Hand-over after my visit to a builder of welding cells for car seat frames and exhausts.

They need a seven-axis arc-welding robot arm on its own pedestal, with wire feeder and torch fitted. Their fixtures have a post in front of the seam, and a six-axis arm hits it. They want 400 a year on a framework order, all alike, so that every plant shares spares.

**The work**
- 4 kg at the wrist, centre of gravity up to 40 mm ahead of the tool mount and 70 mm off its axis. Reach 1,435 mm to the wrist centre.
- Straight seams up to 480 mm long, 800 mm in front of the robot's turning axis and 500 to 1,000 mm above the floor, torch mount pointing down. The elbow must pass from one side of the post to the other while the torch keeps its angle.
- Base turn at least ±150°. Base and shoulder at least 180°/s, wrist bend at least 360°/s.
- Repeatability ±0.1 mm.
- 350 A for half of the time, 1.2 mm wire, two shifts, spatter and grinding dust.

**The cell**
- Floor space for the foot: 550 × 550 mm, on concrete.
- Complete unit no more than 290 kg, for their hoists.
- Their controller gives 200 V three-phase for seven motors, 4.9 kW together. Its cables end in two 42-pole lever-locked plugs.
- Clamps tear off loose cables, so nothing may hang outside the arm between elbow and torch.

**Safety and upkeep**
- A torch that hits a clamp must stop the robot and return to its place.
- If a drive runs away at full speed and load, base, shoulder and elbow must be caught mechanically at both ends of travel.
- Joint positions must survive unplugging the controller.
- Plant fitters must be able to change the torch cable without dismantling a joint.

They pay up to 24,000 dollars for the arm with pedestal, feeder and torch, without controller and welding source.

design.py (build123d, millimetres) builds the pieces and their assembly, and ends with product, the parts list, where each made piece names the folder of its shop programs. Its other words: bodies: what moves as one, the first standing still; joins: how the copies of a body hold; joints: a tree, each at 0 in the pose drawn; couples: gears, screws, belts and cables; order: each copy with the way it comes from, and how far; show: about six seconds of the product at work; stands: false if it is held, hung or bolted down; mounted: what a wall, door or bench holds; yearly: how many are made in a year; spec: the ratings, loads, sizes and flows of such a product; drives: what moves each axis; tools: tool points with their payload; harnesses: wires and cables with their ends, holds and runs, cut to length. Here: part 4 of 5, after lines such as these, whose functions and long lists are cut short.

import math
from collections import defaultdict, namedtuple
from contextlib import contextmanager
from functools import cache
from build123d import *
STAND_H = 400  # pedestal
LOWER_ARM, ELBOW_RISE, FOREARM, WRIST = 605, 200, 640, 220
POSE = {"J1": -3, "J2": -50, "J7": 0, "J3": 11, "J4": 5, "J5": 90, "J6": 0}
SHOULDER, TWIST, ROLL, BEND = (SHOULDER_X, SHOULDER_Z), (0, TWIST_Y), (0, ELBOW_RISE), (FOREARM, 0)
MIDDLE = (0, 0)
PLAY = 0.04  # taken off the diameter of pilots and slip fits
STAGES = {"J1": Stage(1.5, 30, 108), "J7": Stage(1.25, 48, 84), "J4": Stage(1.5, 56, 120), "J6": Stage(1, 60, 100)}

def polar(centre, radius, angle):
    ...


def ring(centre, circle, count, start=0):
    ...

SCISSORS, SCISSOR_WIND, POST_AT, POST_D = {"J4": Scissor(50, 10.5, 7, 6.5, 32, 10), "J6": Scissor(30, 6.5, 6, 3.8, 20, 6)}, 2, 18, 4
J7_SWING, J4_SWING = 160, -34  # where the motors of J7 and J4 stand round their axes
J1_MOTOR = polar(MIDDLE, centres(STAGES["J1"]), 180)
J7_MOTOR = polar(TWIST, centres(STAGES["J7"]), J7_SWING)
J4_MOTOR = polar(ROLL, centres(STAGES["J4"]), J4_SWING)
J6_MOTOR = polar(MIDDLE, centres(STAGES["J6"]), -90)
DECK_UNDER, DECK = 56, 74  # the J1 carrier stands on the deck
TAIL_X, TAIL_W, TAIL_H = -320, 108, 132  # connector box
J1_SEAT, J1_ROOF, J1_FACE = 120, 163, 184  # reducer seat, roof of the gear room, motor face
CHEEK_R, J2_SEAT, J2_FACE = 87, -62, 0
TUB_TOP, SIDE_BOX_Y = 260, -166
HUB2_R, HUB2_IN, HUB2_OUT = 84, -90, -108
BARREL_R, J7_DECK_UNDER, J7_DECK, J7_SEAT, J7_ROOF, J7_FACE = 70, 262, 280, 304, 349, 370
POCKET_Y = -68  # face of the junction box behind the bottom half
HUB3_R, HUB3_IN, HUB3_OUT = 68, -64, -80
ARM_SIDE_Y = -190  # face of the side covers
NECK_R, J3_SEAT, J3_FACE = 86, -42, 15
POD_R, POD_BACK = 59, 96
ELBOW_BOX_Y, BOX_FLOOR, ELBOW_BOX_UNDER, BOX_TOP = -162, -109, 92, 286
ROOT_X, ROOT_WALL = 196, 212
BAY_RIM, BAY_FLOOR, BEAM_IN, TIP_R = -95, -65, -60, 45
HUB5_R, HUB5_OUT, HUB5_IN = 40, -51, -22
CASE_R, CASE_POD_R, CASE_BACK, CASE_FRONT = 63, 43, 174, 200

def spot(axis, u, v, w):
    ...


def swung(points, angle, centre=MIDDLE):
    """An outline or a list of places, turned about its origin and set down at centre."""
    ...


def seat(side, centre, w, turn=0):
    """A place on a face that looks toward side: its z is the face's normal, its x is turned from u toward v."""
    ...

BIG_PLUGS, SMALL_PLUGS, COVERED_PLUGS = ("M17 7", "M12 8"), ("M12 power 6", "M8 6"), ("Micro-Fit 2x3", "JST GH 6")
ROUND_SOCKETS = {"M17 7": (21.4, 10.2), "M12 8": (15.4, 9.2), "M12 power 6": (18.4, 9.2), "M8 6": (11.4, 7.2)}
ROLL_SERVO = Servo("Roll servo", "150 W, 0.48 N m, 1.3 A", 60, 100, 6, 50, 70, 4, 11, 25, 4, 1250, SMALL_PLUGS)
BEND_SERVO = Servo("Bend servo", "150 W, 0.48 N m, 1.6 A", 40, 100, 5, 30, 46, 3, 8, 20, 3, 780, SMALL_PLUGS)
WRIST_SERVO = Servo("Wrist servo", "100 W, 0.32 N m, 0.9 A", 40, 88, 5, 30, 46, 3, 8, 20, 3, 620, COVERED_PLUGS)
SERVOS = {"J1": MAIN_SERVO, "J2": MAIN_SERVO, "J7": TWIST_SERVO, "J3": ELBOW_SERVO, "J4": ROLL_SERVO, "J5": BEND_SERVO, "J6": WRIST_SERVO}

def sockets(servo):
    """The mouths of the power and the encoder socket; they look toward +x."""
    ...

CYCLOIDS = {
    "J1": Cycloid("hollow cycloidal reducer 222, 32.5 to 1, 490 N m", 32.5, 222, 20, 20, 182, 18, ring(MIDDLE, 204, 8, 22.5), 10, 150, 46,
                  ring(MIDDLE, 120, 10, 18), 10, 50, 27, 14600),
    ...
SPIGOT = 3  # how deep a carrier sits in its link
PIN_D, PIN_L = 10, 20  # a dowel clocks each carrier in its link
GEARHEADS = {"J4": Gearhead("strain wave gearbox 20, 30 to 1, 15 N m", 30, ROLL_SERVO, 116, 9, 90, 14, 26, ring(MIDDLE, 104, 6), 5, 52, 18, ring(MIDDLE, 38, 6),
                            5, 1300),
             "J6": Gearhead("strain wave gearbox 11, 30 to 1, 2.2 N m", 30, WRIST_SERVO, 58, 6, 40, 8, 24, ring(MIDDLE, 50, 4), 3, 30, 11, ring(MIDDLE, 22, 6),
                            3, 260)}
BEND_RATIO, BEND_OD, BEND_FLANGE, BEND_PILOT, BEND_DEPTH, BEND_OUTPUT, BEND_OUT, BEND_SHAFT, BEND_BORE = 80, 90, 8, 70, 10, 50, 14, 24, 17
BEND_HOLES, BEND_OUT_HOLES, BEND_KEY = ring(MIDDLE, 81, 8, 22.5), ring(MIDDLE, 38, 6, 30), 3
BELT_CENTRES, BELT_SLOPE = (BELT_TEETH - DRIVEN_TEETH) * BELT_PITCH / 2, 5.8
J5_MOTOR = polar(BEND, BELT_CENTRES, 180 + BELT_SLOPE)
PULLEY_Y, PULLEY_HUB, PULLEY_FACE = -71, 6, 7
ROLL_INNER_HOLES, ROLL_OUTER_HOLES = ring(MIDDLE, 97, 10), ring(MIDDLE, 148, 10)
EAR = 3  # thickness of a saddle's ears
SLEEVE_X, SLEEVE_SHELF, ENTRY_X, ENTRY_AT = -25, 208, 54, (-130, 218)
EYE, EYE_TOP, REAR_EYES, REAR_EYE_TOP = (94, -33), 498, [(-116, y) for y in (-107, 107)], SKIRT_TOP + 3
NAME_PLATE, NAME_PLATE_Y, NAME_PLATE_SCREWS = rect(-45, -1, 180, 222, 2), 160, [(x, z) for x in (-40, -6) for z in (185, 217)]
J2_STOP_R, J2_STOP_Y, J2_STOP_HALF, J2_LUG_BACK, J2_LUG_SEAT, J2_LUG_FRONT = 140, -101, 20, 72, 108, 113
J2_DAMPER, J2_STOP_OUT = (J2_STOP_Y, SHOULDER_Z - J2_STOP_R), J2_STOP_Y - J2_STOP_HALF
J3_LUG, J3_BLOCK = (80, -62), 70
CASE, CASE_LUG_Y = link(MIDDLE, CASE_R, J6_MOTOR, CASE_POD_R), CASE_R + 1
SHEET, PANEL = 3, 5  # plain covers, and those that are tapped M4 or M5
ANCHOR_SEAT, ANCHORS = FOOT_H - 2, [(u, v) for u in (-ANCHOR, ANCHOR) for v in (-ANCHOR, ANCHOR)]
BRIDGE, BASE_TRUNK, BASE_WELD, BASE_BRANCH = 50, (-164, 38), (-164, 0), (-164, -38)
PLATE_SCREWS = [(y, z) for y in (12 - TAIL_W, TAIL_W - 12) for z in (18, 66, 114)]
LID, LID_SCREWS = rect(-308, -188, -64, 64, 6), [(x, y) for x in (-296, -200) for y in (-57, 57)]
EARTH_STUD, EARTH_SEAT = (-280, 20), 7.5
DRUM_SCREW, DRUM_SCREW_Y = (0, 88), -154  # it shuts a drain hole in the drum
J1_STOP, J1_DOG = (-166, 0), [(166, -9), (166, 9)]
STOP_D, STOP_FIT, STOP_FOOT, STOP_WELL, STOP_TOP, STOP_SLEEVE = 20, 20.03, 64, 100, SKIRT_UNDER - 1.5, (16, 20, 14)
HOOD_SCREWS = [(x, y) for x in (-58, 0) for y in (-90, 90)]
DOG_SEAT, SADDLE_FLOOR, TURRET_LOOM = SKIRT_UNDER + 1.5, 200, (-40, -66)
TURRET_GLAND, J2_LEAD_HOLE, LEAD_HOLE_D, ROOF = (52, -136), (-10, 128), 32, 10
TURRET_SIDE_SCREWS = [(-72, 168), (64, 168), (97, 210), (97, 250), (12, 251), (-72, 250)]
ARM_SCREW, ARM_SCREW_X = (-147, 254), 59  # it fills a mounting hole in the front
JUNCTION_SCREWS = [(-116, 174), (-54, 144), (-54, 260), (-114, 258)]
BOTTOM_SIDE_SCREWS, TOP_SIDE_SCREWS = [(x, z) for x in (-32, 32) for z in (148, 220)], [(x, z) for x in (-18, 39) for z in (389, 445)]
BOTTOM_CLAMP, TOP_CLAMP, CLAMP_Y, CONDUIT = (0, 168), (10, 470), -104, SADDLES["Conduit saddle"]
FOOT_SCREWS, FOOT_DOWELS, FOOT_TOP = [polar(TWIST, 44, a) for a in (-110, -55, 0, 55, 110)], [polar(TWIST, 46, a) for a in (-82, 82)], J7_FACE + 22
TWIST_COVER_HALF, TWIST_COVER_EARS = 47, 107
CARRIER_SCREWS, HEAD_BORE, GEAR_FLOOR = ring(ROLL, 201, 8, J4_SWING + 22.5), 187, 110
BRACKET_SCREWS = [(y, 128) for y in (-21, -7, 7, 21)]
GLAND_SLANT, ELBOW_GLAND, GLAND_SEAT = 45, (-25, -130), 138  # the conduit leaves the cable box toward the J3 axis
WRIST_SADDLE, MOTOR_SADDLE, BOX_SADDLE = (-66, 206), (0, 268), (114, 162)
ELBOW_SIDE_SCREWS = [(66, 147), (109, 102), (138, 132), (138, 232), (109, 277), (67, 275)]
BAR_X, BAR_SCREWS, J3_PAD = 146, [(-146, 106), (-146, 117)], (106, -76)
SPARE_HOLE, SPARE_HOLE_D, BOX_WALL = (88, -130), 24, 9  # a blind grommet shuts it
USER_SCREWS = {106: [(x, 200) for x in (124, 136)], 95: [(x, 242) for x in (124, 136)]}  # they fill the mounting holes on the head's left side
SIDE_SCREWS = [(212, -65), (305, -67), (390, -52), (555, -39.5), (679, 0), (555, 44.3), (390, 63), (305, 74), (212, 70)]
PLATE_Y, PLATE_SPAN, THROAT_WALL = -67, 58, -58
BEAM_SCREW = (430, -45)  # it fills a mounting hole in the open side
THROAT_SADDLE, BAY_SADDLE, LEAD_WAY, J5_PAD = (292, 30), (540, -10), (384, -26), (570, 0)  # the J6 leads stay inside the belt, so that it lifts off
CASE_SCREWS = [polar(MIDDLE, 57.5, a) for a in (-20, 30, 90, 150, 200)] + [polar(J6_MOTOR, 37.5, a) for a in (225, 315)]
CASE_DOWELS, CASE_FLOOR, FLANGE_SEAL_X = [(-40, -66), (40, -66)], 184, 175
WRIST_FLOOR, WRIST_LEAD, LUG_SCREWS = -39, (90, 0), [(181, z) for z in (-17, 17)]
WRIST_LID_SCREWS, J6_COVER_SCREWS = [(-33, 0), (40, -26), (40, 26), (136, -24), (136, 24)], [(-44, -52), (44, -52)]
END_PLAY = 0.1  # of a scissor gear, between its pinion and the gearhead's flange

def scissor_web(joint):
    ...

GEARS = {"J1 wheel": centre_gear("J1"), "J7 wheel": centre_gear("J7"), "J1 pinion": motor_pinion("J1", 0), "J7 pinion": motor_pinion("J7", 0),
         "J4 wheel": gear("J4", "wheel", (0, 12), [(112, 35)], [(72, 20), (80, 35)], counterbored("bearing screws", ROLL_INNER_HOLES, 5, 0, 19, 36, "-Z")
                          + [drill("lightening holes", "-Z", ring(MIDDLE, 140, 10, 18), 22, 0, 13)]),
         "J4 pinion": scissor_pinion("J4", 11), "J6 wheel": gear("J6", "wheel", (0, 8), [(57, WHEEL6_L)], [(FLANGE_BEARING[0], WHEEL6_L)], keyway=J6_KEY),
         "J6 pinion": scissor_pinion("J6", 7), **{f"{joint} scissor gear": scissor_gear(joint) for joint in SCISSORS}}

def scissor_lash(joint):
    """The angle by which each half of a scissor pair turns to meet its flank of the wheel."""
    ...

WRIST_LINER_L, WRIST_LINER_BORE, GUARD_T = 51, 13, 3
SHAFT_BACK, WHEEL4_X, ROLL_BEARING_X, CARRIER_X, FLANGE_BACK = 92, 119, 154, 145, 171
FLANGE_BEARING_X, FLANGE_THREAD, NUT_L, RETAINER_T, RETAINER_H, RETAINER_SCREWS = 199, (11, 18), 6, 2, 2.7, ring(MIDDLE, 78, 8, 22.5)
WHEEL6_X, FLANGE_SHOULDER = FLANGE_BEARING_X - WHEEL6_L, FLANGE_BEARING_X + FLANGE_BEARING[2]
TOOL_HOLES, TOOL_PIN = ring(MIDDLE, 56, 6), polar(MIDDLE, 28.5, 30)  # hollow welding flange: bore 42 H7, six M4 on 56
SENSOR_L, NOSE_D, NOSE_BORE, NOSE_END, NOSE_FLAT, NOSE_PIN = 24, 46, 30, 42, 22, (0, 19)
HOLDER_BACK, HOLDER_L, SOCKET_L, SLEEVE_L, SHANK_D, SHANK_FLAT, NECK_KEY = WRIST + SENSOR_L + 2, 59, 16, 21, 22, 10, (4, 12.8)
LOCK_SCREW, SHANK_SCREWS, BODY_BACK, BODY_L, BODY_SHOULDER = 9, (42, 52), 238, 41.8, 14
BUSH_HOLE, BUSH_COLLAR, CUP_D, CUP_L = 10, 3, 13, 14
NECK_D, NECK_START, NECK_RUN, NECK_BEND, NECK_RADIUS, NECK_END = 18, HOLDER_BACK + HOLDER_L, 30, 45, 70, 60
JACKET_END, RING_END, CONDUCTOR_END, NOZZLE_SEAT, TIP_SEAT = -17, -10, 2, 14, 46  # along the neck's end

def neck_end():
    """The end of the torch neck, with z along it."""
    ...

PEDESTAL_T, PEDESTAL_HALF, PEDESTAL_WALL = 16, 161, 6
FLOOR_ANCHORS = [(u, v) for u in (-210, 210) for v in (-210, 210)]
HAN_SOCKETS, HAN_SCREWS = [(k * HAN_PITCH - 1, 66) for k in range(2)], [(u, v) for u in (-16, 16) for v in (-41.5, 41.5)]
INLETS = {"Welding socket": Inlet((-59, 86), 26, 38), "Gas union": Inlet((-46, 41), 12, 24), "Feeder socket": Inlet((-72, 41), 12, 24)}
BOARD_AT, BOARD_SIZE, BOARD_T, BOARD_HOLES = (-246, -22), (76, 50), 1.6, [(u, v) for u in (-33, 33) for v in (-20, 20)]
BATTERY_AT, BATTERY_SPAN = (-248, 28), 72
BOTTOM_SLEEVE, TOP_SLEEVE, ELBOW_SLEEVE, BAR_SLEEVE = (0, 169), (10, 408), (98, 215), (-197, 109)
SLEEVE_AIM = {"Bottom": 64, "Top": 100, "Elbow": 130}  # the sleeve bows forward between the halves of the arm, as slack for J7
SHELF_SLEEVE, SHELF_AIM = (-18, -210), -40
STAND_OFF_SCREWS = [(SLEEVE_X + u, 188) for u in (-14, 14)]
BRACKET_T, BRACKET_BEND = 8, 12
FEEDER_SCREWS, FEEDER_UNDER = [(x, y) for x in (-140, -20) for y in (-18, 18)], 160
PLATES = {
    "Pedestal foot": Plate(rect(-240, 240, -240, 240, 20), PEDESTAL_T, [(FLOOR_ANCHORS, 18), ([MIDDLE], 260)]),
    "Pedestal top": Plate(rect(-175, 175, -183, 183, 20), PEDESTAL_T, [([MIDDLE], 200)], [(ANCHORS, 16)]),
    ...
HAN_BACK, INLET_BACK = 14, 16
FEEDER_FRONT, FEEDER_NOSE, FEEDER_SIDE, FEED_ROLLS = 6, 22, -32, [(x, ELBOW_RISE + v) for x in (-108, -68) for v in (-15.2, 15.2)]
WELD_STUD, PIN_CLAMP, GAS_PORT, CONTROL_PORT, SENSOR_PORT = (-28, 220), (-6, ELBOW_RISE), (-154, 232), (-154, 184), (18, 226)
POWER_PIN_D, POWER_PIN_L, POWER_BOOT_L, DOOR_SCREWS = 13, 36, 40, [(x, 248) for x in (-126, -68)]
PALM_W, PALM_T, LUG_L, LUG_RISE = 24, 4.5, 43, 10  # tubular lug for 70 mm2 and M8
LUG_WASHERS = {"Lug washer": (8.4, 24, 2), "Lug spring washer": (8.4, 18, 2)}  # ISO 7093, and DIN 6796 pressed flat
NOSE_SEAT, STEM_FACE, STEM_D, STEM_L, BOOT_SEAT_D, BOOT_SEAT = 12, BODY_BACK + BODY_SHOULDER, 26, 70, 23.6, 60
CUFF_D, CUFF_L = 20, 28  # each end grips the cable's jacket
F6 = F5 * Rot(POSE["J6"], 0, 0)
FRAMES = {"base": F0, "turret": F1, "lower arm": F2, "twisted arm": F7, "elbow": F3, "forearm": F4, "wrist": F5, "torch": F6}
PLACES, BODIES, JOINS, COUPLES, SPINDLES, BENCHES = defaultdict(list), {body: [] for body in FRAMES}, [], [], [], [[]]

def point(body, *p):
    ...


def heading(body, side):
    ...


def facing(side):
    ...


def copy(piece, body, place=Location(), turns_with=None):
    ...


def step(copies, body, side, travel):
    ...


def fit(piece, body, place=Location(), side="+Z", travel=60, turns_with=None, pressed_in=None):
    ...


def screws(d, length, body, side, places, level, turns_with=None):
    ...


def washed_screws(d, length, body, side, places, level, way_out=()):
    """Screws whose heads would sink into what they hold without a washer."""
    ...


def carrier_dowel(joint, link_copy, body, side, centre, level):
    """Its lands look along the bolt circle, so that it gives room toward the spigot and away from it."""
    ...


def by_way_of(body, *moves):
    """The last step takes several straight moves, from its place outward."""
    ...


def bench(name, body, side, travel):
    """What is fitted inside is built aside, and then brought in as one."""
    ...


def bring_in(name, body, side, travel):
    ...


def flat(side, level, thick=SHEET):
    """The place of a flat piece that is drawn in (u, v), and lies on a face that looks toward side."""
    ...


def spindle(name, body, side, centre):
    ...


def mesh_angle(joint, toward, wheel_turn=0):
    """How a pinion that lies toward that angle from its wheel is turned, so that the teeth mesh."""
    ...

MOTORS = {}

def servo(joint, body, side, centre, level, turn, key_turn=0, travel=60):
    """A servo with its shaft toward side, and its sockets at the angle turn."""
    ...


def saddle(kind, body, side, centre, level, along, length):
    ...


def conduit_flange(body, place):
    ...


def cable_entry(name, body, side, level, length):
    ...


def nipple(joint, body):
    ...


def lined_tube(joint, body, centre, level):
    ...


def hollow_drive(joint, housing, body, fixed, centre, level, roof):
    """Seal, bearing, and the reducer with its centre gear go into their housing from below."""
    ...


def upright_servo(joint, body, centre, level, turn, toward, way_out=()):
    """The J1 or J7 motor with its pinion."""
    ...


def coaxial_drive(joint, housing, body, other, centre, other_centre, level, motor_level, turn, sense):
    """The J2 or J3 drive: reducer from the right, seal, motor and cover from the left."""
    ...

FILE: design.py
def gearhead(joint, body, centre, level, turn, toward):
    """The J4 or J6 gearhead, with its O-ring and scissor pinion; the two gears lie against opposite flanks of the wheel."""
    g, stage, spinner, key_turn = GEARHEADS[joint], STAGES[joint], f"{joint} pinion", mesh_angle(joint, toward, POSE[joint])
    parts = [copy(f"{joint} gearhead housing", body, seat("+X", centre, level, turn)),
             copy(f"{joint} gearhead output", body, seat("+X", centre, level, key_turn), spinner),
             copy(f"{joint} wave generator", body, seat("+X", centre, level - g.back), f"{joint} rotor")]
    with bench(f"{joint} sealed gearhead", body, "-X", 50):
        step(parts, body, "-X", 50)
        fit(f"{joint} O-ring", body, seat("+X", centre, level + g.nose / 2), "+X", 30)
    spindle(spinner, body, "+X", spot("X", *centre, level))
    COUPLES.append({"follows": spinner, "drive": joint, "ratio": -stage.wheel / stage.pinion, "between": [f"{joint} pinion-1", f"{joint} wheel-1"]})
    COUPLES.append({"follows": f"{joint} rotor", "drive": spinner, "ratio": -g.ratio, "between": [parts[2], parts[1]], "unit": True})
    s, lash, web = SCISSORS[joint], scissor_lash(joint), END_PLAY / 2 + scissor_web(joint)
    thin, middle, main = (seat("+X", centre, level + g.out, key_turn + hand * lash) for hand in (1, 0, -1))
    with bench(f"{joint} scissor gear", body, "+X", 30):
        half = fit(f"{joint} scissor gear", body, thin * Pos(0, 0, END_PLAY / 2), turns_with=spinner)
        fit(f"{joint} spring post", body, thin * Pos(*polar(MIDDLE, s.radius, -POST_AT), s.thick - 0.4 - s.post), "+X", 15, spinner, half)
    fit(f"{joint} scissor spring", body, middle * Pos(0, 0, web + s.wire / 2), "+X", 30, spinner)
    with bench(spinner, body, "+X", 30):
        half = fit(spinner, body, main, turns_with=spinner)
        fit(f"{joint} spring post", body, main * Pos(*polar(MIDDLE, s.radius, POST_AT), web + 0.8), "-X", 15, spinner, half)
    screws(g.out_screw, 20 if g.out_screw == 5 else 12, body, "+X", swung(g.out_holes, key_turn, centre), level + g.out + GEARS[spinner].cuts[0].floor, spinner)


def cover_plate(piece, body, side, level, places):
    thick = PLATES[piece].thick
    fit(piece, body, flat(side, level, thick), side, 20)
    screws(4, thick + 7, body, side, places, level + (thick if side[0] == "+" else -thick))


HOLDS = {}
# The screws of the reducers and of the J1 dog are of class 12.9.
# Screws are set with medium threadlocker. The flat joints of the gear rooms (motor flanges of J1 and J7, the foot of the
# upper half of the lower arm, roll bearing carrier, wrist gear cover) get liquid gasket. Neither is drawn

# Pedestal: MAG fillet welds
fit("Pedestal foot", "base", Pos(0, 0, -STAND_H))
for turn in (0, 180):
    wall = fit("Pedestal wall", "base", Rot(0, 0, turn) * Plane((PEDESTAL_HALF, -PEDESTAL_HALF, -STAND_H / 2), x_dir=(-1, 0, 0), z_dir=(0, 1, 0)).location,
               "+Z", STAND_H)
    JOINS += [[wall, "Pedestal foot-1", "weld"], [wall, "Pedestal top-1", "weld"]]
JOINS.append(["Pedestal wall-1", "Pedestal wall-2", "weld"])
fit("Pedestal top", "base", Pos(0, 0, -PEDESTAL_T))
ANCHOR_BOLTS = [copy("Floor anchor", "base", seat("+Z", p, PEDESTAL_T - STAND_H)) for p in FLOOR_ANCHORS]
step(ANCHOR_BOLTS, "base", "+Z", 30)

# Base and turret. The robot is built and wired aside, and set on its pedestal last.
BENCHES.append([])
fit("Base", "base")
fit("Stop pin", "base", seat("+Z", J1_STOP, STOP_FOOT), "+Z", 80, pressed_in="Base-1")  # it stops the J1 dog at 171 degrees each way
fit("Stop sleeve", "base", seat("-Z", J1_STOP, STOP_TOP), "+Z", 20, pressed_in="Stop pin-1")
carrier_dowel("J1", "Base-1", "base", "+Z", MIDDLE, DECK)
screws(5, 6, "base", "+Z", [EARTH_STUD], EARTH_SEAT + 0.8)  # holds the lug of the earth wire
screws(8, 10, "base", "-Y", [DRUM_SCREW], DRUM_SCREW_Y)
lined_tube("J1", "base", MIDDLE, DECK - 3)
with bench("turret", "base", "+Z", 150):
    hollow_drive("J1", fit("Turret", "turret"), "turret", "base", MIDDLE, J1_SEAT, J1_ROOF)
    screws(10, 12, "turret", "-Z", J1_DOG, DOG_SEAT)
screws(10, 35, "base", "-Z", CYCLOIDS["J1"].carrier_holes, DECK_UNDER)
HOLDS["base"] = saddle("Trunk saddle", "base", "-Z", BASE_TRUNK, BRIDGE, 0, 10)
HOLDS["base gas"] = saddle("Hose saddle", "base", "-Z", BASE_BRANCH, BRIDGE, 0, 10)
HOLDS["base weld"] = saddle("Trunk saddle", "base", "-Z", BASE_WELD, BRIDGE, 0, 10)
upright_servo("J1", "turret", J1_MOTOR, J1_FACE, 0, 180)
HOLDS["turret loom"] = saddle("Loom saddle", "turret", "+Z", TURRET_LOOM, SADDLE_FLOOR, -90, 10)
HOLDS["turret exit"] = conduit_flange("turret", seat("+Z", TURRET_GLAND, TUB_TOP))
fit("Lifting eye", "turret", seat("+Z", EYE, EYE_TOP, 90), "+Z", 50)
for p in REAR_EYES:
    fit("Lifting eye", "turret", seat("+Z", p, REAR_EYE_TOP, math.copysign(30, p[1])), "+Z", 50)
fit("Name plate", "turret", flat("+Y", NAME_PLATE_Y, 1.5), "+Y", 20)
screws(3, 6, "turret", "+Y", NAME_PLATE_SCREWS, NAME_PLATE_Y + 1.5)
JOINS.append([fit("Lead grommet", "turret", seat("+Z", J2_LEAD_HOLE, TUB_TOP - ROOF), "+Z", 20), "Turret-1", "snap"])
HOLDS["J2 grommet"] = {"by": "Lead grommet-1", "at": point("turret", *J2_LEAD_HOLE, TUB_TOP - ROOF / 2), "along": heading("turret", "+Z")}
nipple("J1", "turret")
fit("Stop damper", "turret", seat("+X", J2_DAMPER, J2_LUG_SEAT), "+X", 20)
coaxial_drive("J2", "Turret-1", "turret", "lower arm", SHOULDER, MIDDLE, J2_SEAT, J2_FACE, -90, 1)
with bench("connector plate", "base", "-X", 40):
    fit("Connector plate", "base", flat("-X", TAIL_X, PANEL))
    step([copy("Controller socket", "base", seat("-X", p, TAIL_X - PANEL))
          for p in HAN_SOCKETS] + [copy(name, "base", seat("-X", i.at, TAIL_X - PANEL)) for name, i in INLETS.items()], "base", "-X", 30)
    screws(4, 8, "base", "-X", PLATES["Connector plate"].taps[0][0], TAIL_X - PANEL - EAR)
screws(5, 12, "base", "-X", PLATE_SCREWS, TAIL_X - PANEL)

# Lower arm, with J7 in its middle
with bench("lower arm", "turret", "-Y", 120):
    fit("Lower arm bottom", "lower arm")
    screws(5, 6, "lower arm", "+X", [ARM_SCREW], ARM_SCREW_X)
    carrier_dowel("J2", "Lower arm bottom-1", "lower arm", "+Y", MIDDLE, HUB2_IN - SPIGOT)
    carrier_dowel("J7", "Lower arm bottom-1", "lower arm", "+Z", TWIST, J7_DECK - SPIGOT)
    lined_tube("J7", "lower arm", TWIST, J7_DECK - 6)
    with bench("twisted arm", "lower arm", "+Z", 130):
        fit("Twist gear case", "twisted arm")
        for p in FOOT_DOWELS:
            fit("Dowel", "twisted arm", seat("+Z", p, J7_FACE - 6), "+Z", 20, pressed_in="Twist gear case-1")
        fit("Lower arm top", "twisted arm", travel=150)
        screws(8, 25, "twisted arm", "-Z", FOOT_SCREWS, J7_ROOF + 9)
        carrier_dowel("J3", "Lower arm top-1", "twisted arm", "+Y", (0, LOWER_ARM), HUB3_IN - SPIGOT)
        hollow_drive("J7", "Twist gear case-1", "twisted arm", "lower arm", TWIST, J7_SEAT, J7_ROOF)
        upright_servo("J7", "twisted arm", J7_MOTOR, J7_FACE, -90, J7_SWING, way_out=[(0, 0, 50), (-120, 0, 0)])
        fit("Twist motor cover", "twisted arm", seat("+Z", J7_MOTOR, J7_FACE, -90), "-X", 110)
        screws(4, 10, "twisted arm", "+Z", ring(J7_MOTOR, TWIST_COVER_EARS, 2, 90), J7_FACE + SHEET)
        nipple("J7", "twisted arm")
    # these go in by the side window; a long straight driver reaches them up the tunnel, through its open lower mouth
    for hand in (1, -1):
        washed_screws(8, 30, "lower arm", "-Z", [p for p in swung(CYCLOIDS["J7"].carrier_holes, 0, TWIST) if p[0] * hand > 0], J7_DECK_UNDER,
                      way_out=[(0, 0, -88), (-30 * hand, 0, 0), (0, -120, 0)])
washed_screws(12, 35, "lower arm", "-Y", CYCLOIDS["J2"].carrier_holes, HUB2_OUT)
for body, clamp in (("lower arm", BOTTOM_CLAMP), ("twisted arm", TOP_CLAMP)):
    HOLDS[body] = saddle("Conduit saddle", body, "-Y", clamp, CLAMP_Y, 90, 10)

# Elbow, with the drives of J3 and J4
with bench("elbow", "elbow", "+Y", PIN_L / 2 + 0.5):
    fit("Elbow housing", "elbow")
    fit("Stop buffer", "elbow", seat("-Z", J3_PAD, J3_BLOCK), "-Z", 15)
    JOINS.append([fit("Blind grommet", "elbow", seat("+Z", SPARE_HOLE, BOX_TOP - BOX_WALL), "+Z", 20), "Elbow housing-1", "snap"])
    HOLDS["elbow"] = conduit_flange("elbow", Rot(0, GLAND_SLANT, 0) * seat("-Z", ELBOW_GLAND, GLAND_SEAT, 90))
    coaxial_drive("J3", "Elbow housing-1", "elbow", "twisted arm", MIDDLE, (0, LOWER_ARM), J3_SEAT, J3_FACE, 180, -1)
washed_screws(10, 30, "twisted arm", "-Y", swung(CYCLOIDS["J3"].carrier_holes, 0, (0, LOWER_ARM)), HUB3_OUT)
fit("Roll rear seal", "elbow", seat("+X", ROLL, GEAR_FLOOR - 11), "+X", 70, pressed_in="Elbow housing-1")
with bench("roll axis", "elbow", "+X", 80):
    fit("Roll bearing carrier", "elbow", seat("+X", ROLL, CARRIER_X))
    fit("Roll front seal", "elbow", seat("-X", ROLL, CARRIER_X + 45), "-X", 60, pressed_in="Roll bearing carrier-1")
    step([copy("Roll bearing outer", "elbow", seat("-X", ROLL, ROLL_BEARING_X + 22)),
          copy("Roll bearing inner", "forearm", seat("-X", MIDDLE, ROLL_BEARING_X + 22))], "elbow", "-X", 50)
    screws(5, 25, "elbow", "-X", swung(ROLL_OUTER_HOLES, 0, ROLL), ROLL_BEARING_X + 5.4)
    fit("Roll shaft", "forearm", seat("+X", MIDDLE, SHAFT_BACK), "+X", 120)
    fit("J4 wheel", "forearm", seat("+X", MIDDLE, WHEEL4_X), "-X", 80)
    screws(5, 25, "forearm", "-X", ROLL_INNER_HOLES, WHEEL4_X + 19)
screws(6, 20, "elbow", "+X", CARRIER_SCREWS, CARRIER_X + 14)
with bench("J4 gearhead", "elbow", "-X", 80):
    gearhead("J4", "elbow", J4_MOTOR, POD_BACK, J4_SWING + 120, J4_SWING)
screws(5, 16, "elbow", "-X", swung(GEARHEADS["J4"].holes, J4_SWING, J4_MOTOR), POD_BACK - GEARHEADS["J4"].flange)
servo("J4", "elbow", "+X", J4_MOTOR, POD_BACK - GEARHEADS["J4"].back, J4_SWING + 120)
screws(4, 16, "elbow", "-X", ring(J4_MOTOR, ROLL_SERVO.circle, 4, J4_SWING + 165), POD_BACK - GEARHEADS["J4"].back - ROLL_SERVO.flange)
nipple("J4", "elbow")
for y, places in USER_SCREWS.items():
    screws(5, 6, "elbow", "+Y", places, y)
HOLDS["roll"] = saddle("Tall branch saddle", "elbow", "-X", WRIST_SADDLE, POD_BACK, 0, 12)
HOLDS["wrist sockets"] = saddle("Tall branch saddle", "elbow", "-Y", BOX_SADDLE, BOX_FLOOR, 90, 12)
HOLDS["elbow motors"] = saddle("Tall branch saddle", "elbow", "-X", MOTOR_SADDLE, POD_BACK, 0, 12)

# Forearm, with the drive of J5
fit("Guide pipe", "forearm", seat("+X", MIDDLE, SHAFT_BACK - 2), "+X", 120)
fit("Forearm", "forearm", side="+X", travel=30)
washed_screws(5, 45, "forearm", "+X", ROLL_INNER_HOLES, ROOT_WALL)
fit("Stop pad", "forearm", seat("+Y", J5_PAD, BEAM_IN), "+Y", 15)
screws(5, 12, "forearm", "+Y", [J5_PAD], BEAM_IN + 4)
screws(4, 8, "forearm", "+Y", [BEAM_SCREW], THROAT_WALL - 0.5)
HOLDS["throat"] = saddle("Branch saddle", "forearm", "+Y", THROAT_SADDLE, THROAT_WALL, 0, 10)
HOLDS["bay"] = saddle("Tall lead saddle", "forearm", "-Y", BAY_SADDLE, BAY_FLOOR, 0, 10)
step([copy("J5 reducer housing", "forearm", seat("+Y", BEND, BEAM_IN)), copy("J5 reducer output", "wrist", seat("+Y", MIDDLE, BEAM_IN)),
      copy("J5 reducer input", "forearm", seat("+Y", BEND, BEAM_IN), "J5 pulley")], "forearm", "+Y", 40)
screws(3, 12, "forearm", "+Y", swung(BEND_HOLES, 0, BEND), BEAM_IN + BEND_FLANGE - 3)
spindle("J5 pulley", "forearm", "+Y", spot("Y", *BEND, BEAM_IN))
with bench("driven pulley", "forearm", "-Y", 40):
    fit("Driven pulley", "forearm", seat("-Y", BEND, PULLEY_Y), turns_with="J5 pulley")
    fit("Set screw M4x6", "forearm", seat("+Z", (FOREARM, PULLEY_Y - PULLEY_HUB / 2), BEND_SHAFT / 2 + 6), "+Z", 10, "J5 pulley")
with bench("J5 motor", "forearm", "-Y", 130):
    fit("J5 motor plate", "forearm", seat("-Y", J5_MOTOR, PLATE_Y))
    servo("J5", "forearm", "-Y", J5_MOTOR, PLATE_Y, 0)
    screws(3, 8, "forearm", "+Y", ring(J5_MOTOR, BEND_SERVO.circle, 4, 45), PLATE_Y + BEND_SERVO.flange)
    fit("Motor pulley", "forearm", seat("-Y", J5_MOTOR, PULLEY_Y), "-Y", 30, "J5 rotor")
    fit("Set screw M4x6", "forearm", seat("+Z", (J5_MOTOR[0], PULLEY_Y - PULLEY_HUB / 2), J5_MOTOR[1] + BEND_SERVO.shaft / 2 + 6), "+Z", 10, "J5 rotor")
screws(4, 10, "forearm", "-Y", ring(J5_MOTOR, PLATE_SPAN, 2), PLATE_Y - SHEET)
BENCHES[-1].append({"put": [copy("J5 belt", "forearm", seat("-Y", BEND, PULLEY_Y - PULLEY_HUB - 1 - PULLEY_FACE / 2, 180 + BELT_SLOPE))], "in_place": "wound"})
COUPLES.append({"follows": "J5 pulley", "drive": "J5", "ratio": -BEND_RATIO, "between": ["J5 reducer input-1", "J5 reducer output-1"], "unit": True})
COUPLES.append({"follows": "J5 rotor", "drive": "J5 pulley", "between": ["Motor pulley-1", "Driven pulley-1"], "belt": "J5 belt-1"})

# Wrist, with the drive of J6
with bench("wrist", "forearm", "+Y", WRIST_LINER_L):
    fit("Wrist body", "wrist")
    # the bare body lies with its J5 output seat on a hollow anvil, so that the reducer's bearing takes none of the force
    fit("Wrist liner", "wrist", seat("-Y", MIDDLE, WRIST_FLOOR + 2), "+Y", 80, pressed_in="Wrist body-1")
    for p in CASE_DOWELS:
        fit("Dowel", "wrist", seat("+X", p, CASE_FRONT - 7), "+X", 20, pressed_in="Wrist body-1")
    fit("Flange seal", "wrist", seat("+X", MIDDLE, FLANGE_SEAL_X), "+X", 40, pressed_in="Wrist body-1")
    gearhead("J6", "wrist", J6_MOTOR, CASE_BACK, 180, -90)
    screws(3, 12, "wrist", "-X", swung(GEARHEADS["J6"].holes, 0, J6_MOTOR), CASE_BACK - GEARHEADS["J6"].flange)
    servo("J6", "wrist", "+X", J6_MOTOR, CASE_BACK - GEARHEADS["J6"].back, 180)
    screws(3, 12, "wrist", "-X", ring(J6_MOTOR, WRIST_SERVO.circle, 4, 45), CASE_BACK - GEARHEADS["J6"].back - WRIST_SERVO.flange)
    with bench("tool flange", "wrist", "+X", 40):
        fit("Wrist gear cover", "wrist", seat("+X", MIDDLE, CASE_FRONT))
        step([copy(f"Flange bearing {race}", body, seat("+X", MIDDLE, FLANGE_BEARING_X)) for race, body in (("outer", "wrist"), ("inner", "torch"))],
             "wrist", "-X", 20)
        fit("Bearing retainer", "wrist", seat("+X", MIDDLE, FLANGE_BEARING_X - RETAINER_T), "-X", 20)
        screws(3, 8, "wrist", "+X", RETAINER_SCREWS, CASE_FRONT + 5)
        fit("Tool flange", "torch", seat("+X", MIDDLE, FLANGE_BACK), "+X", 50)
        fit("Flange key", "torch", seat("+X", MIDDLE, FLANGE_BACK))
        by_way_of("torch", (0, 3, 0), (-30, 0, 0))
        fit("J6 wheel", "torch", seat("+X", MIDDLE, WHEEL6_X), "-X", 40)
        fit("Flange nut", "torch", seat("-X", MIDDLE, WHEEL6_X), "-X", 30)
    screws(4, 12, "wrist", "+X", CASE_SCREWS, CASE_FRONT + 5)
    screws(4, 8, "wrist", "+Y", LUG_SCREWS, CASE_LUG_Y)
    nipple("J6", "wrist")
screws(4, 16, "wrist", "+Y", BEND_OUT_HOLES, WRIST_FLOOR)
fit("Pulley guard", "wrist", seat("+Y", MIDDLE, WRIST_FLOOR + 2 - WRIST_LINER_L - GUARD_T), "-Y", 30, pressed_in="Wrist liner-1")
HOLDS["wrist"] = saddle("Lead saddle", "wrist", "+Y", WRIST_LEAD, WRIST_FLOOR, 0, 8)

# Torch
fit("Dowel", "torch", seat("+X", TOOL_PIN, WRIST - 6), "+X", 20, pressed_in="Tool flange-1")
step([copy(piece, "torch", seat("+X", MIDDLE, WRIST)) for piece in ("Shock sensor", "Sensor nose")], "torch", "+X", 20)
screws(4, 25, "torch", "+X", TOOL_HOLES, WRIST + SENSOR_L - 6)
NOZZLE = Pos(NECK_START, 0, 0) * neck_end()
with bench("torch", "torch", "+X", 90):
    fit("Torch holder", "torch", seat("+X", MIDDLE, HOLDER_BACK, 90))
    fit("Dowel", "torch", seat("+X", NOSE_PIN, WRIST + NOSE_END - 6), "-X", 30, pressed_in="Torch holder-1")
    step([copy(piece, "torch", Pos(NECK_START, 0, 0)) for piece in ("Torch neck", "Neck insulation", "Neck conductor")], "torch", "+X", 50)
    step([copy("Set screw M6x12", "torch", seat("-Z", (HOLDER_BACK + z, 0), -12 - SHANK_FLAT)) for z in SHANK_SCREWS], "torch", "-Z", 30)
    fit("Insulating sleeve", "torch", seat("+X", MIDDLE, HOLDER_BACK + SOCKET_L + 0.05), "-X", 50)
    fit("Torch body", "torch", seat("+X", MIDDLE, BODY_BACK), "-X", 50)
    BENCHES[-1].append({"put": [copy("Neck liner", "torch", Pos(NECK_START, 0, 0))], "in_place": "threaded"})
    fit("Torch cable end", "torch", seat("-X", MIDDLE, STEM_FACE), "-X", 40)
    for piece, along in (("Torch insulator", JACKET_END), ("Tip holder", CONDUCTOR_END - 9), ("Contact tip", TIP_SEAT), ("Nozzle insulator", RING_END),
                         ("Gas nozzle", NOZZLE_SEAT)):
        BENCHES[-1].append({"put": [copy(piece, "torch", NOZZLE * Pos(0, 0, along))], "from": list((F6 * NOZZLE).z_axis.direction), "travel": 80})
fit("Set screw M6x12", "torch", seat("-Z", (HOLDER_BACK + LOCK_SCREW, 0), -12 - NOSE_FLAT), "-Z", 30)
fit("Torch boot", "torch", seat("-X", MIDDLE, STEM_FACE), "-X", 40, pressed_in="Torch cable end-1")

# Wire feeder
fit("Feeder bracket", "elbow", Plane((POD_BACK, 0, FEEDER_UNDER - 5), x_dir=(-1, 0, 0), z_dir=(0, 0, -1)).location, "-X", 40)
screws(5, 16, "elbow", "-X", BRACKET_SCREWS, POD_BACK - BRACKET_T)
fit("Feeder insulator", "elbow", Pos(0, 0, FEEDER_UNDER - 5), "+Z", 20)
step([copy(piece, "elbow") for piece in ("Feeder frame", "Power block", "Feeder housing", "Feeder gearbox", "Feeder motor", "Feeder rolls")], "elbow", "-X", 240)
BUSH_FACE = FEEDER_UNDER - 5 - BRACKET_T - BUSH_COLLAR
step([copy("Insulating bush", "elbow", seat("+Z", p, BUSH_FACE - CUP_L)) for p in FEEDER_SCREWS], "elbow", "-Z", 16)
washed_screws(6, 30, "elbow", "-Z", FEEDER_SCREWS, BUSH_FACE)
for last in BENCHES[-1][-2:]:
    last["travel"] += CUP_L
for k, p in enumerate(FEEDER_SCREWS, 1):
    fit("Bush plug", "elbow", seat("+Z", p, BUSH_FACE - CUP_L - 2), "-Z", 10, pressed_in=f"Insulating bush-{k}")
fit("Power pin", "elbow", seat("+X", ROLL, FEEDER_NOSE), "+X", 350)
screws(6, 30, "elbow", "-Y", [PIN_CLAMP], -30 - (POWER_PIN_D - PLAY) / 2)

# Once the harnesses are laid, the welding lug is bolted on and the entries are closed round them
level = FEEDER_SIDE
for piece, thick in (("Welding lug", PALM_T), *((name, size[2]) for name, size in LUG_WASHERS.items())):
    fit(piece, "elbow", seat("-Y", WELD_STUD, level), "-Y", 25)
    level -= thick
screws(8, 25, "elbow", "-Y", [WELD_STUD], level)
cable_entry("Twin clamp", "turret", "+Z", TUB_TOP, 20)
cable_entry("Elbow entry", "elbow", "-X", ENTRY_X, 25)

# Covers, once the harnesses are laid
with bench("battery lid", "base", "+Z", 25):
    fit("Battery lid", "base", flat("+Z", TAIL_H))
    for p in swung(BOARD_HOLES, 0, BOARD_AT):
        fit("Standoff", "base", seat("-Z", p, TAIL_H + SHEET), "+Z", 15, pressed_in="Battery lid-1")
    fit("Battery board", "base", seat("-Z", BOARD_AT, TAIL_H - 5), "-Z", 20)
    screws(3, 6, "base", "-Z", swung(BOARD_HOLES, 0, BOARD_AT), TAIL_H - 6.6)
    fit("Battery pack", "base", seat("-Z", BATTERY_AT, TAIL_H), "-Z", 20)
    screws(3, 6, "base", "-Z", ring(BATTERY_AT, BATTERY_SPAN, 2), TAIL_H - EAR)
screws(4, 10, "base", "+Z", LID_SCREWS, TAIL_H + SHEET)
fit("Turret side cover", "turret", flat("-Y", SIDE_BOX_Y))
by_way_of("turret", (0, -6, 0), (0, 0, -50), (0, -60, 0))
screws(4, 10, "turret", "-Y", TURRET_SIDE_SCREWS, SIDE_BOX_Y - PANEL)
cable_entry("Hose entry", "turret", "-Y", SIDE_BOX_Y - PANEL, 10)
fit("Turret stand off", "turret", Plane((SLEEVE_X, SIDE_BOX_Y - PANEL, SLEEVE_SHELF), x_dir=(0, -1, 0), z_dir=(0, 0, -1)).location, "-Y", 20)
screws(5, 10, "turret", "-Y", STAND_OFF_SCREWS, SIDE_BOX_Y - 2 * PANEL)
HOLDS["stand-off"] = saddle("Sleeve saddle", "turret", "+Z", SHELF_SLEEVE, SLEEVE_SHELF, SHELF_AIM, 8)
for half, body, sleeve, places in (("Bottom", "lower arm", BOTTOM_SLEEVE, BOTTOM_SIDE_SCREWS), ("Top", "twisted arm", TOP_SLEEVE, TOP_SIDE_SCREWS)):
    cover_plate(f"{half} side cover", body, "-Y", ARM_SIDE_Y, places)
    HOLDS[f"{body} gas"] = saddle("Sleeve saddle", body, "-Y", sleeve, ARM_SIDE_Y - PANEL, SLEEVE_AIM[half], 8)
fit("Feeder door", "elbow", side="-Y", travel=30)
screws(4, 10, "elbow", "-Y", DOOR_SCREWS, FEEDER_SIDE - 2)
cover_plate("Elbow side cover", "elbow", "-Y", ELBOW_BOX_Y, ELBOW_SIDE_SCREWS)
HOLDS["elbow gas"] = saddle("Sleeve saddle", "elbow", "-Y", ELBOW_SLEEVE, ELBOW_BOX_Y - PANEL, SLEEVE_AIM["Elbow"], 8)
fit("Elbow stand off", "elbow", flat("+X", BAR_X), "+X", 20)
screws(5, 14, "elbow", "+X", BAR_SCREWS, BAR_X + 5)
HOLDS["elbow bar"] = saddle("Sleeve saddle", "elbow", "-X", BAR_SLEEVE, BAR_X, 90, 8)
cover_plate("Junction cover", "lower arm", "+Y", POCKET_Y, JUNCTION_SCREWS)
fit("Turret hood", "turret", Pos(0, 0, TUB_TOP))
by_way_of("turret", (0, 0, 60), (0, 220, 0))
screws(4, 10, "turret", "+Z", HOOD_SCREWS, TUB_TOP + SHEET)
fit("Forearm cover", "forearm", side="-Y", travel=20)
screws(4, 12, "forearm", "-Y", SIDE_SCREWS, BAY_RIM - 5)
fit("Wrist lid", "wrist", flat("+Y", HUB5_IN, 1.5), "+Z", 90)
screws(3, 8, "wrist", "+Y", WRIST_LID_SCREWS, HUB5_IN + 1.5)
fit("Wrist motor cover", "wrist", seat("-X", MIDDLE, CASE_BACK), "-X", 120)
screws(3, 8, "wrist", "-X", J6_COVER_SCREWS, CASE_BACK - 2)

bring_in("robot", "base", "+Z", 50)
for p in ANCHORS:
    for piece, level in (("Washer M16", ANCHOR_SEAT), ("Base bolt", ANCHOR_SEAT + 3)):
        fit(piece, "base", seat("+Z", p, level))
        by_way_of("base", (0, 0, 50), (*p, 0))

# ---- Wiring. The controller and the welding source stand apart; their cables end at the connector plate.
# Rails, all from the controller: 200 V three-phase from one servo amplifier for each axis (the currents below, and three times
# as much for seconds); 24 V, 0.5 A from one brake output for each axis; 5 V, 0.1 A for each encoder, which answers on an
# RS-485 pair and has its screen on 0 V. 3.6 V from the battery board reaches each encoder on a pair of its own, and keeps
# its count while the controller is unplugged. All of these run inside the arm, with the welding current. The controller's
# stop button drops the amplifiers' contactor and the brake supply, so that the springs close all seven brakes. 24 V, 3.5 A
# for the feed motor, 24 V, 0.2 A for the gas valve and the shock sensor's contact, which lies in the stop circuit, run with
# the gas hose in the outer sleeve. The breakers and fuses of these rails are in the cabinet; the battery's are on its
# board. The base has an earth stud.
# Amperes and mm2 of each motor's phases. All but the encoders' screened data pairs are single fine-stranded wires.
MOTOR_LEADS = {"J1": (8.2, 1.3), "J2": (8.2, 1.3), "J7": (3.6, 0.75), "J3": (5, 0.75), "J4": (1.3, 0.34), "J5": (1.6, 0.34), "J6": (0.9, 0.25)}
SIGNAL_AREA, BATTERY_AREA, DATA_D = 0.14, 0.08, 3.7
# Through J1 and J7 the wires lie loose and greased in sleeves, so that each twists by itself. At J1 the welding lead has a sleeve
# of its own, and both are clamped on the axis. The 210 that lie along it twist 810 degrees a metre; the thickest wires bear 1340.
# The welding lead, 70 mm2, has no joint between the base's socket and the feeder.
WELD_WIRES, WELD_WIRE, WELD_AMPS = 28, "2.5 mm2 PTFE flex black", 247  # 350 A for half of the time


def led(body, *points):
    return [point(body, p) for p in points]


def end(on, by, body, at, side, **more):
    return {"on": on, "by": by, "at": point(body, at), "out": heading(body, side), **more}


def covered(cover, *via):
    return {"via": list(via), "cover": cover}


def breakout(body, at, along):
    return {"body": body, "at": point(body, at), "along": list((Vector(point(body, along)) - FRAMES[body].position).normalized())}


def inlet(name, by, **more):
    return end(f"{name}-1", by, "base", (TAIL_X - PANEL + INLET_BACK, *INLETS[name].at), "+X", **more)


# Three harnesses part at plugs in the closed cable boxes of turret and elbow, so that each is renewed alone.
Box = namedtuple("Box", "body toward row near far")
BOXES = {"turret": Box("turret", "+X", "+Y", "Base", "Arm"), "junction": Box("lower arm", "-Z", "+Y", "Arm", "Arm"),
         "elbow": Box("elbow", "+Z", "+Y", "Arm", "Wrist")}
Pair = namedtuple("Pair", "by lead joints box at")
PAIRS = {"arm motors": Pair("Mini-Fit 2x6", "motor", ("J7", "J3"), "turret", (-24, -145, 187)),
         "hand motors": Pair("Micro-Fit 2x9", "motor", ("J4", "J5", "J6"), "turret", (-24, -145, 198)),
         "encoders": Pair("DF11 2x15", "encoder", ("J7", "J3", "J4", "J5", "J6"), "turret", (-24, -145, 207)),
         "twist motor": Pair("Micro-Fit 2x3", "motor", ("J7",), "junction", (-98, -80, 212)),
         "twist encoder": Pair("DF11 2x3", "encoder", ("J7",), "junction", (-98, -92, 212)),
         "wrist motors": Pair("Micro-Fit 2x6", "motor", ("J5", "J6"), "elbow", (126, -142, 216)),
         "wrist encoders": Pair("DF11 2x6", "encoder", ("J5", "J6"), "elbow", (113, -142, 212))}
POLES = 6  # of each motor and encoder
PLUG_TURN = {"J1": -45, "J7": -135}  # the round plugs are angled; the others point toward their motor's flange

ENDS, WIRES, CABLES = defaultdict(dict), defaultdict(list), defaultdict(list)
ENDS["Base"] = {lead: end("Connector plate-1", "heavy-duty 43", "base", (TAIL_X - PANEL + HAN_BACK, *at), "+X", drawn=f"Controller socket-{k}",
                          keyed="coding pins") for k, (lead, at) in enumerate(zip(("motor", "encoder"), HAN_SOCKETS), 1)}
ENDS["Base"].update({"earth": end("Base-1", "ring M5", "base", (*EARTH_STUD, EARTH_SEAT), "+X", row=heading("base", "+Z")),
                     "backup": {"board": "Battery board-1", "ref": "J3"}})
# The wires of the welding lead are crimped together at each end
ENDS["Arm"] = {"weld in": inlet("Welding socket", "ferrule"),
               "weld out": end("Power block-1", "ring M8", "elbow", (WELD_STUD[0] + LUG_L, FEEDER_SIDE - LUG_RISE, WELD_STUD[1]), "+X", drawn="Welding lug-1",
                               row=heading("elbow", "-Y"), after="Welding lug-1")}
# The jacket of the J6 data pair ends in the forearm. The wires cross J5 loose in a sleeve; they bear 3200 degrees a metre, and get 1900
ENDS["Wrist"]["J6 strip"] = {"by": "strip", **breakout("forearm", (500, -90, -14), (1, -0.1, 0.1))}
WIRES["Base"] = [["PE", "motor.43", "earth.1", "2.5 mm2 green-yellow", 0]]  # pole 43 is the socket's earth contact
WIRES["Arm"] = [["WELD", "weld in.1", "weld out.1", WELD_WIRE, WELD_AMPS / WELD_WIRES] for _ in range(WELD_WIRES)]
for name, pair in PAIRS.items():
    box = BOXES[pair.box]
    for loom, half, side, mate in ((box.near, "socket", facing(box.toward), f"{box.far}.{name} plug"),
                                   (box.far, "plug", box.toward, f"{box.near}.{name} socket")):
        ENDS[loom][f"{name} {half}"] = {"by": pair.by, "body": box.body, "at": point(box.body, pair.at), "out": heading(box.body, side),
                                        "row": heading(box.body, box.row), "mates": mate}


def legs(joint, lead):
    """The lengths of a motor's or encoder's lead, from plug to plug: harness, and at both ends the plug and the pins before its own."""
    loom, start = "Base", (lead, POLES * list(SERVOS).index(joint))
    for name, pair in PAIRS.items():
        if pair.lead == lead and joint in pair.joints:
            yield loom, start, (f"{name} socket", POLES * pair.joints.index(joint))
            loom, start = BOXES[pair.box].far, (f"{name} plug", POLES * pair.joints.index(joint))
    yield loom, start, (f"{joint} {lead}", 0)


def connect(loom, start, finish, cores, area, screened=False):
    """Cores (net, colour, amperes) from one plug to another, on the pins that follow those given."""
    (a, i), (b, j) = start, finish
    if screened and b == "J6 encoder":
        connect(loom, start, ("J6 strip", 0), cores, area, screened)
        connect(loom, ("J6 strip", 0), finish, cores, area)
    elif screened:
        CABLES[loom].append({"kind": f"{len(cores)}x{area} screened PTFE robot cable, twisted pair", "d": DATA_D, "from": a, "to": b,
                             "cores": [[net, str(i + k), str(j + k), colour, load] for k, (net, colour, load) in enumerate(cores, 1)]})
    else:
        WIRES[loom] += [[net, f"{a}.{i + k}", f"{b}.{j + k}", f"{area} mm2 PTFE flex {colour}", load] for k, (net, colour, load) in enumerate(cores, 1)]


ENCODER_CORES = (("5V", "red", 0.1), ("0V", "black", 0.1), ("A", "blue", 0.02), ("B", "violet", 0.02))
for n, (joint, s) in enumerate(SERVOS.items()):
    (parts, place), (amps, area) = MOTORS[joint], MOTOR_LEADS[joint]
    phases = [(f"{joint}_U", "red", amps), (f"{joint}_V", "white", amps), (f"{joint}_W", "black", amps), (f"{joint}_PE", "green-yellow", 0)]
    brake = [(f"{joint}_BRAKE", "yellow", 0.5), (f"{joint}_BRAKE_RETURN", "blue", 0.5)]
    encoder = [(f"{joint}_{name}", colour, load) for name, colour, load in ENCODER_CORES]
    battery = [(f"{joint}_BAT", "orange", 0.001), ("GND", "grey", 0.001)]
    for loom, (a, i), (b, j) in legs(joint, "motor"):
        connect(loom, (a, i), (b, j), phases, area)
        connect(loom, (a, i + len(phases)), (b, j + len(phases)), brake, 0.34 if s.plugs == SMALL_PLUGS else 0.25)
    for loom, (a, i), (b, j) in legs(joint, "encoder"):
        connect(loom, (a, i), (b, j), encoder[:2], SIGNAL_AREA)
        connect(loom, (a, i + 2), (b, j + 2), encoder[2:], SIGNAL_AREA, screened=True)
        connect(loom, ("backup", 2 * n) if loom == "Base" else (a, i + len(encoder)), (b, j + len(encoder)), battery, BATTERY_AREA)
    for lead, mouth, plug in zip(("motor", "encoder"), sockets(s), s.plugs):
        angled = {"exit": list((place * Rot(-PLUG_TURN.get(joint, 0), 0, 0)).z_axis.direction)} if plug in ROUND_SOCKETS else {}
        ENDS[loom][f"{joint} {lead}"] = {"on": parts[2], "by": plug, "at": list((place * Pos(mouth)).position), "out": list(place.x_axis.direction),
                                         "row": list(place.y_axis.direction), **angled}
for lead in ("motor", "encoder"):  # their crimped contacts are drawn through J5, and then pushed into the housings
    ENDS["Wrist"][f"J6 {lead}"]["fitted_in_place"] = True

HOLDS.update({"tail": breakout("base", (-235, 34, 44), (1, 0, -0.2)), "J1 leads": breakout("turret", (8, 56, 280), (0, 0.2, -1)),
              "J2 leads": breakout("turret", (112, 88, 350), (1, -0.1, 0.3)), "sockets": breakout("turret", (-58, -111, 203), (-0.3, -1, -0.1)),
              "plugs": breakout("turret", (30, -148, 192), (1, 0, 0)), "junction in": breakout("lower arm", (-56, -114, 230), (-1, 0.3, 0.4)),
              "junction out": breakout("lower arm", (-56, -118, 196), (1, -0.3, 0.1)), "J7 leads": breakout("twisted arm", (-36, -164, 518), (-1, -0.2, -0.3)),
              "box": breakout("elbow", (92, -126, 168), (-0.2, 0, 1)), "J4 leads": breakout("elbow", (22, 112, 205), (-0.2, 0.1, -1)),
              "J3 leads": breakout("elbow", (-72, 98, 50), (0, 0, -1)), "J5 leads": breakout("forearm", (305, -22, -36), (-0.7, 1, -0.1)),
              "J6 leads": breakout("wrist", (100, -29, -78), (-1, 0, -0.1))})


def tails(joint, *lengths):
    return [covered("sleeve", f"{joint} leads", length, f"{joint} {lead}") for lead, length in zip(("motor", "encoder"), lengths)]


RUNS = {
    "Base": [
        ["motor", 95, "tail"], ["encoder", 90, "tail"], ["backup", 125, *led("base", (-250, -4, 90), (-268, 20, 62)), "tail"], ["earth", 54, "tail"],
        ["tail", 75, "base"],
        covered("sleeve", "base", 428, *led("base", (-100, 36, 26), (-40, 22, 16), (3, 10, 55), (4, 10, 130), (2, 10, 215)), "turret"),
        covered("sleeve", "turret", 94, *led("turret", (4, 30, 304)), "J1 leads"), *tails("J1", 60, 90),
        covered("sleeve", "J1 leads", 150, *led("turret", (4, 66, 238), (-4, 98, 214)), "J2 grommet"),
        covered("sleeve", "J2 grommet", 180, *led("turret", (10, 122, 300), (60, 100, 332)), "J2 leads"), *tails("J2", 48, 80),
        covered("sleeve", "turret", 188, *led("turret", (-14, 0, 304), (-30, -20, 276), (-35, -30, 232)), "turret loom"),
        ["turret loom", 50, "sockets"],
        ["sockets", 48, "arm motors socket"], ["sockets", 47, "hand motors socket"], ["sockets", 50, "encoders socket"]],

    "Arm": [
        ["arm motors plug", 45, "plugs"], ["hand motors plug", 50, "plugs"], ["encoders plug", 55, "plugs"],
        ["plugs", 100, *led("turret", (58, -144, 210)), "turret exit"], covered("sleeve", "weld in", 175, "base weld"),
        covered("sleeve", "base weld", 420, *led("base", (-100, -2, 26), (-40, -8, 16), (3, -10, 55), (4, -10, 130), (2, -10, 215)), "turret weld"),
        covered("sleeve", "turret weld", 265, *led("turret", (4, -34, 304), (10, -60, 270), (12, -90, 222), (25, -128, 215)), "turret exit"),
        covered("sleeve", "turret exit", 378, *led("turret", (64, -138, 322), (116, -141, 380), (140, -143, 445)), *led("lower arm", (0, -143, 92)),
                "lower arm"),
        covered("sleeve", "lower arm", 304, *led("lower arm", (0, -135, 265), (0, -134, 320), (1, -135, 370)), "twisted arm"),
        ["lower arm", 100, *led("lower arm", (-20, -126, 212)), "junction in"],
        ["junction in", 70, "twist motor socket"], ["junction in", 62, "twist encoder socket"],
        ["twist motor plug", 70, "junction out"], ["twist encoder plug", 65, "junction out"],
        ["junction out", 150, *led("lower arm", (-38, -128, 186), (-38, -138, 150), (-20, -142, 132)), "lower arm"],
        covered("sleeve", "twisted arm", 85, *led("twisted arm", (-4, -156, 510)), "J7 leads"), *tails("J7", 35, 59),
        covered("sleeve", "twisted arm", 278, *led("twisted arm", (0, -148, 570), (28, -136, 645)), "elbow"),
        ["elbow", 69, "wrist sockets"], ["wrist sockets", 50, "wrist motors socket"], ["wrist sockets", 47, "wrist encoders socket"],
        covered("sleeve", "elbow", 63, "box"), covered("sleeve", "box", 61, "weld entry"),
        covered("sleeve", "weld entry", 135, *led("elbow", (14, -108, 204), (36, -70, 214)), "weld out"),
        covered("sleeve", "box", 105, *led("elbow", (84, -121, 220)), "motor entry"),
        covered("sleeve", "motor entry", 170, *led("elbow", (12, -100, 248), (40, -62, 264)), "elbow motors"),
        covered("sleeve", "elbow motors", 165, *led("elbow", (52, 55, 268), (32, 102, 246)), "J4 leads"), *tails("J4", 55, 64),
        covered("sleeve", "J4 leads", 225, *led("elbow", (5, 140, 170), (-35, 142, 140), (-68, 108, 95)), "J3 leads"), *tails("J3", 52, 85)],
    "Wrist": [
        ["wrist motors plug", 95, "wrist entry"], ["wrist encoders plug", 85, "wrist entry"],
        covered("sleeve", "wrist entry", 195, *led("elbow", (8, -126, 230), (24, -100, 226), (56, -94, 212)), "roll"),
        covered("sleeve", "roll", 290, *led("elbow", (70, -32, 203), (100, -20, 200), (190, -20, 203)), *led("forearm", (240, -32, 16)), "throat"),
        covered("sleeve", "throat", 130, *led("forearm", (330, -48, 18), (334, -44, -20)), "J5 leads"), *tails("J5", 40, 46),
        covered("sleeve", "throat", 250, *led("forearm", (330, -51, 18), (364, -52, -23), (384, -61, -26), (410, -76, -25)), "J6 strip"),
        covered("sleeve", "J6 strip", 41, "bay"),
        covered("sleeve", "bay", 255, *led("forearm", (600, -100, -4), (630, -100, -1), (640, -86, 0), (640, -45, 0)), *led("wrist", (10, -28, 0), (40, -30, 0)),
                "wrist"),
        covered("sleeve", "wrist", 175, *led("wrist", (138, -31, -2), (155, -30, -25), (153, -28, -52), (132, -29, -72)), "J6 leads"),
        ["J6 leads", 38, "J6 motor"], ["J6 leads", 44, "J6 encoder"]]}

HOLDS["feeder"] = breakout("elbow", (-110, -135, 218), (-1, 0.7, -0.4))
SLEEVE_RUNS = [
    ["gas in", 150, "base gas"], ["control in", 150, "base gas"],
    covered("sleeve", "base gas", 526, *led("base", (-100, -34, 38), (-50, -14, 34), (-14, 0, 60), (-14, 0, 130)),
            *led("turret", (-14, 0, 205), (-14, -35, 236), (-14, -70, 238), (-33, -135, 224)), "hose entry"),
    covered("sleeve", "hose entry", 42, "stand-off"),
    *(covered("conduit 16", *via) for via in (
        ["stand-off", 503, *led("turret", (45, -250, 255), (100, -262, 350), (105, -232, 455)), "lower arm gas"],
        ["lower arm gas", 312, *led("lower arm", (55, -207, 230), (88, -204, 282), (52, -207, 340)), "twisted arm gas"],
        ["twisted arm gas", 408, *led("twisted arm", (-20, -220, 490), (-20, -240, 560), (20, -248, 612)), *led("elbow", (80, -232, 20), (124, -208, 52)),
         "elbow bar"],
        ["elbow bar", 121, *led("elbow", (127, -190, 165)), "elbow gas"], ["elbow gas", 246, *led("elbow", (40, -176, 255), (-40, -166, 252)), "feeder"])),
    ["feeder", 125, "gas out"], ["feeder", 87, "control out"]]
FEEDER_CORES = [("FEED", "brown", 1.75), ("FEED", "red", 1.75), ("FEED_RETURN", "blue", 1.75), ("FEED_RETURN", "black", 1.75), ("VALVE", "white", 0.2),
                ("VALVE_RETURN", "grey", 0.2), ("SHOCK", "yellow", 0.02), ("SHOCK_RETURN", "green", 0.02)]


def harness(name, after, ends, runs, **conductors):
    used = {stop for run in runs for stop in (run["via"] if isinstance(run, dict) else run) if isinstance(stop, str)}
    return {"name": name, "after": after, "ends": ends, "holds": {key: hold for key, hold in HOLDS.items() if key in used}, "runs": runs, **conductors}


# The torch cable is a wearing part, changed with its two ends by the feeder's clamp screw and the thread in the torch. Under
# its jacket, ropes of fine copper and the sensor's two cores lie round the tube for gas and wire liner, which swivels in the
# torch end. The ropes bear 1100 degrees a metre; J4 and J6 together ask 470. Round the liner, 20 l/min of gas lose 0.07 bar.
ROPES, LAY_D, GAS_TUBE, GAS_BORE = 18, 16, 7.5, 6
TORCH_LAY = [("WELD", "4 mm2 PTFE flex black", WELD_AMPS / ROPES)] * ROPES + [(net, f"AWG22 PTFE {colour}", amps) for net, colour, amps in FEEDER_CORES[-2:]]


def cuffed(name, on, body, side, centre, mouth):
    """An end of the torch cable, crimped at the bottom of its cuff."""
    bottom, grip = (mouth - depth * (1 if side[0] == "+" else -1) for depth in (CUFF_L, 5))
    HOLDS[name] = {"by": on, "at": point(body, spot(side, *centre, grip)), "along": heading(body, side)}
    pins = {str(k): point(body, spot(side, *p, bottom)) for k, p in enumerate(ring(centre, LAY_D, len(TORCH_LAY)), 1)}
    return end(on, "ferrule", body, spot(side, *centre, bottom), side, pins=pins)


def sensor_lead(name, after, lead, terminals, length):
    return harness(name, after, {"lead": lead, "terminals": terminals}, [covered("sleeve", "lead", length, "terminals")],
                   wires=[[net, f"lead.{k}", f"terminals.{k}", f"AWG24 PTFE {colour}", amps] for k, (net, colour, amps) in enumerate(FEEDER_CORES[-2:], 1)])
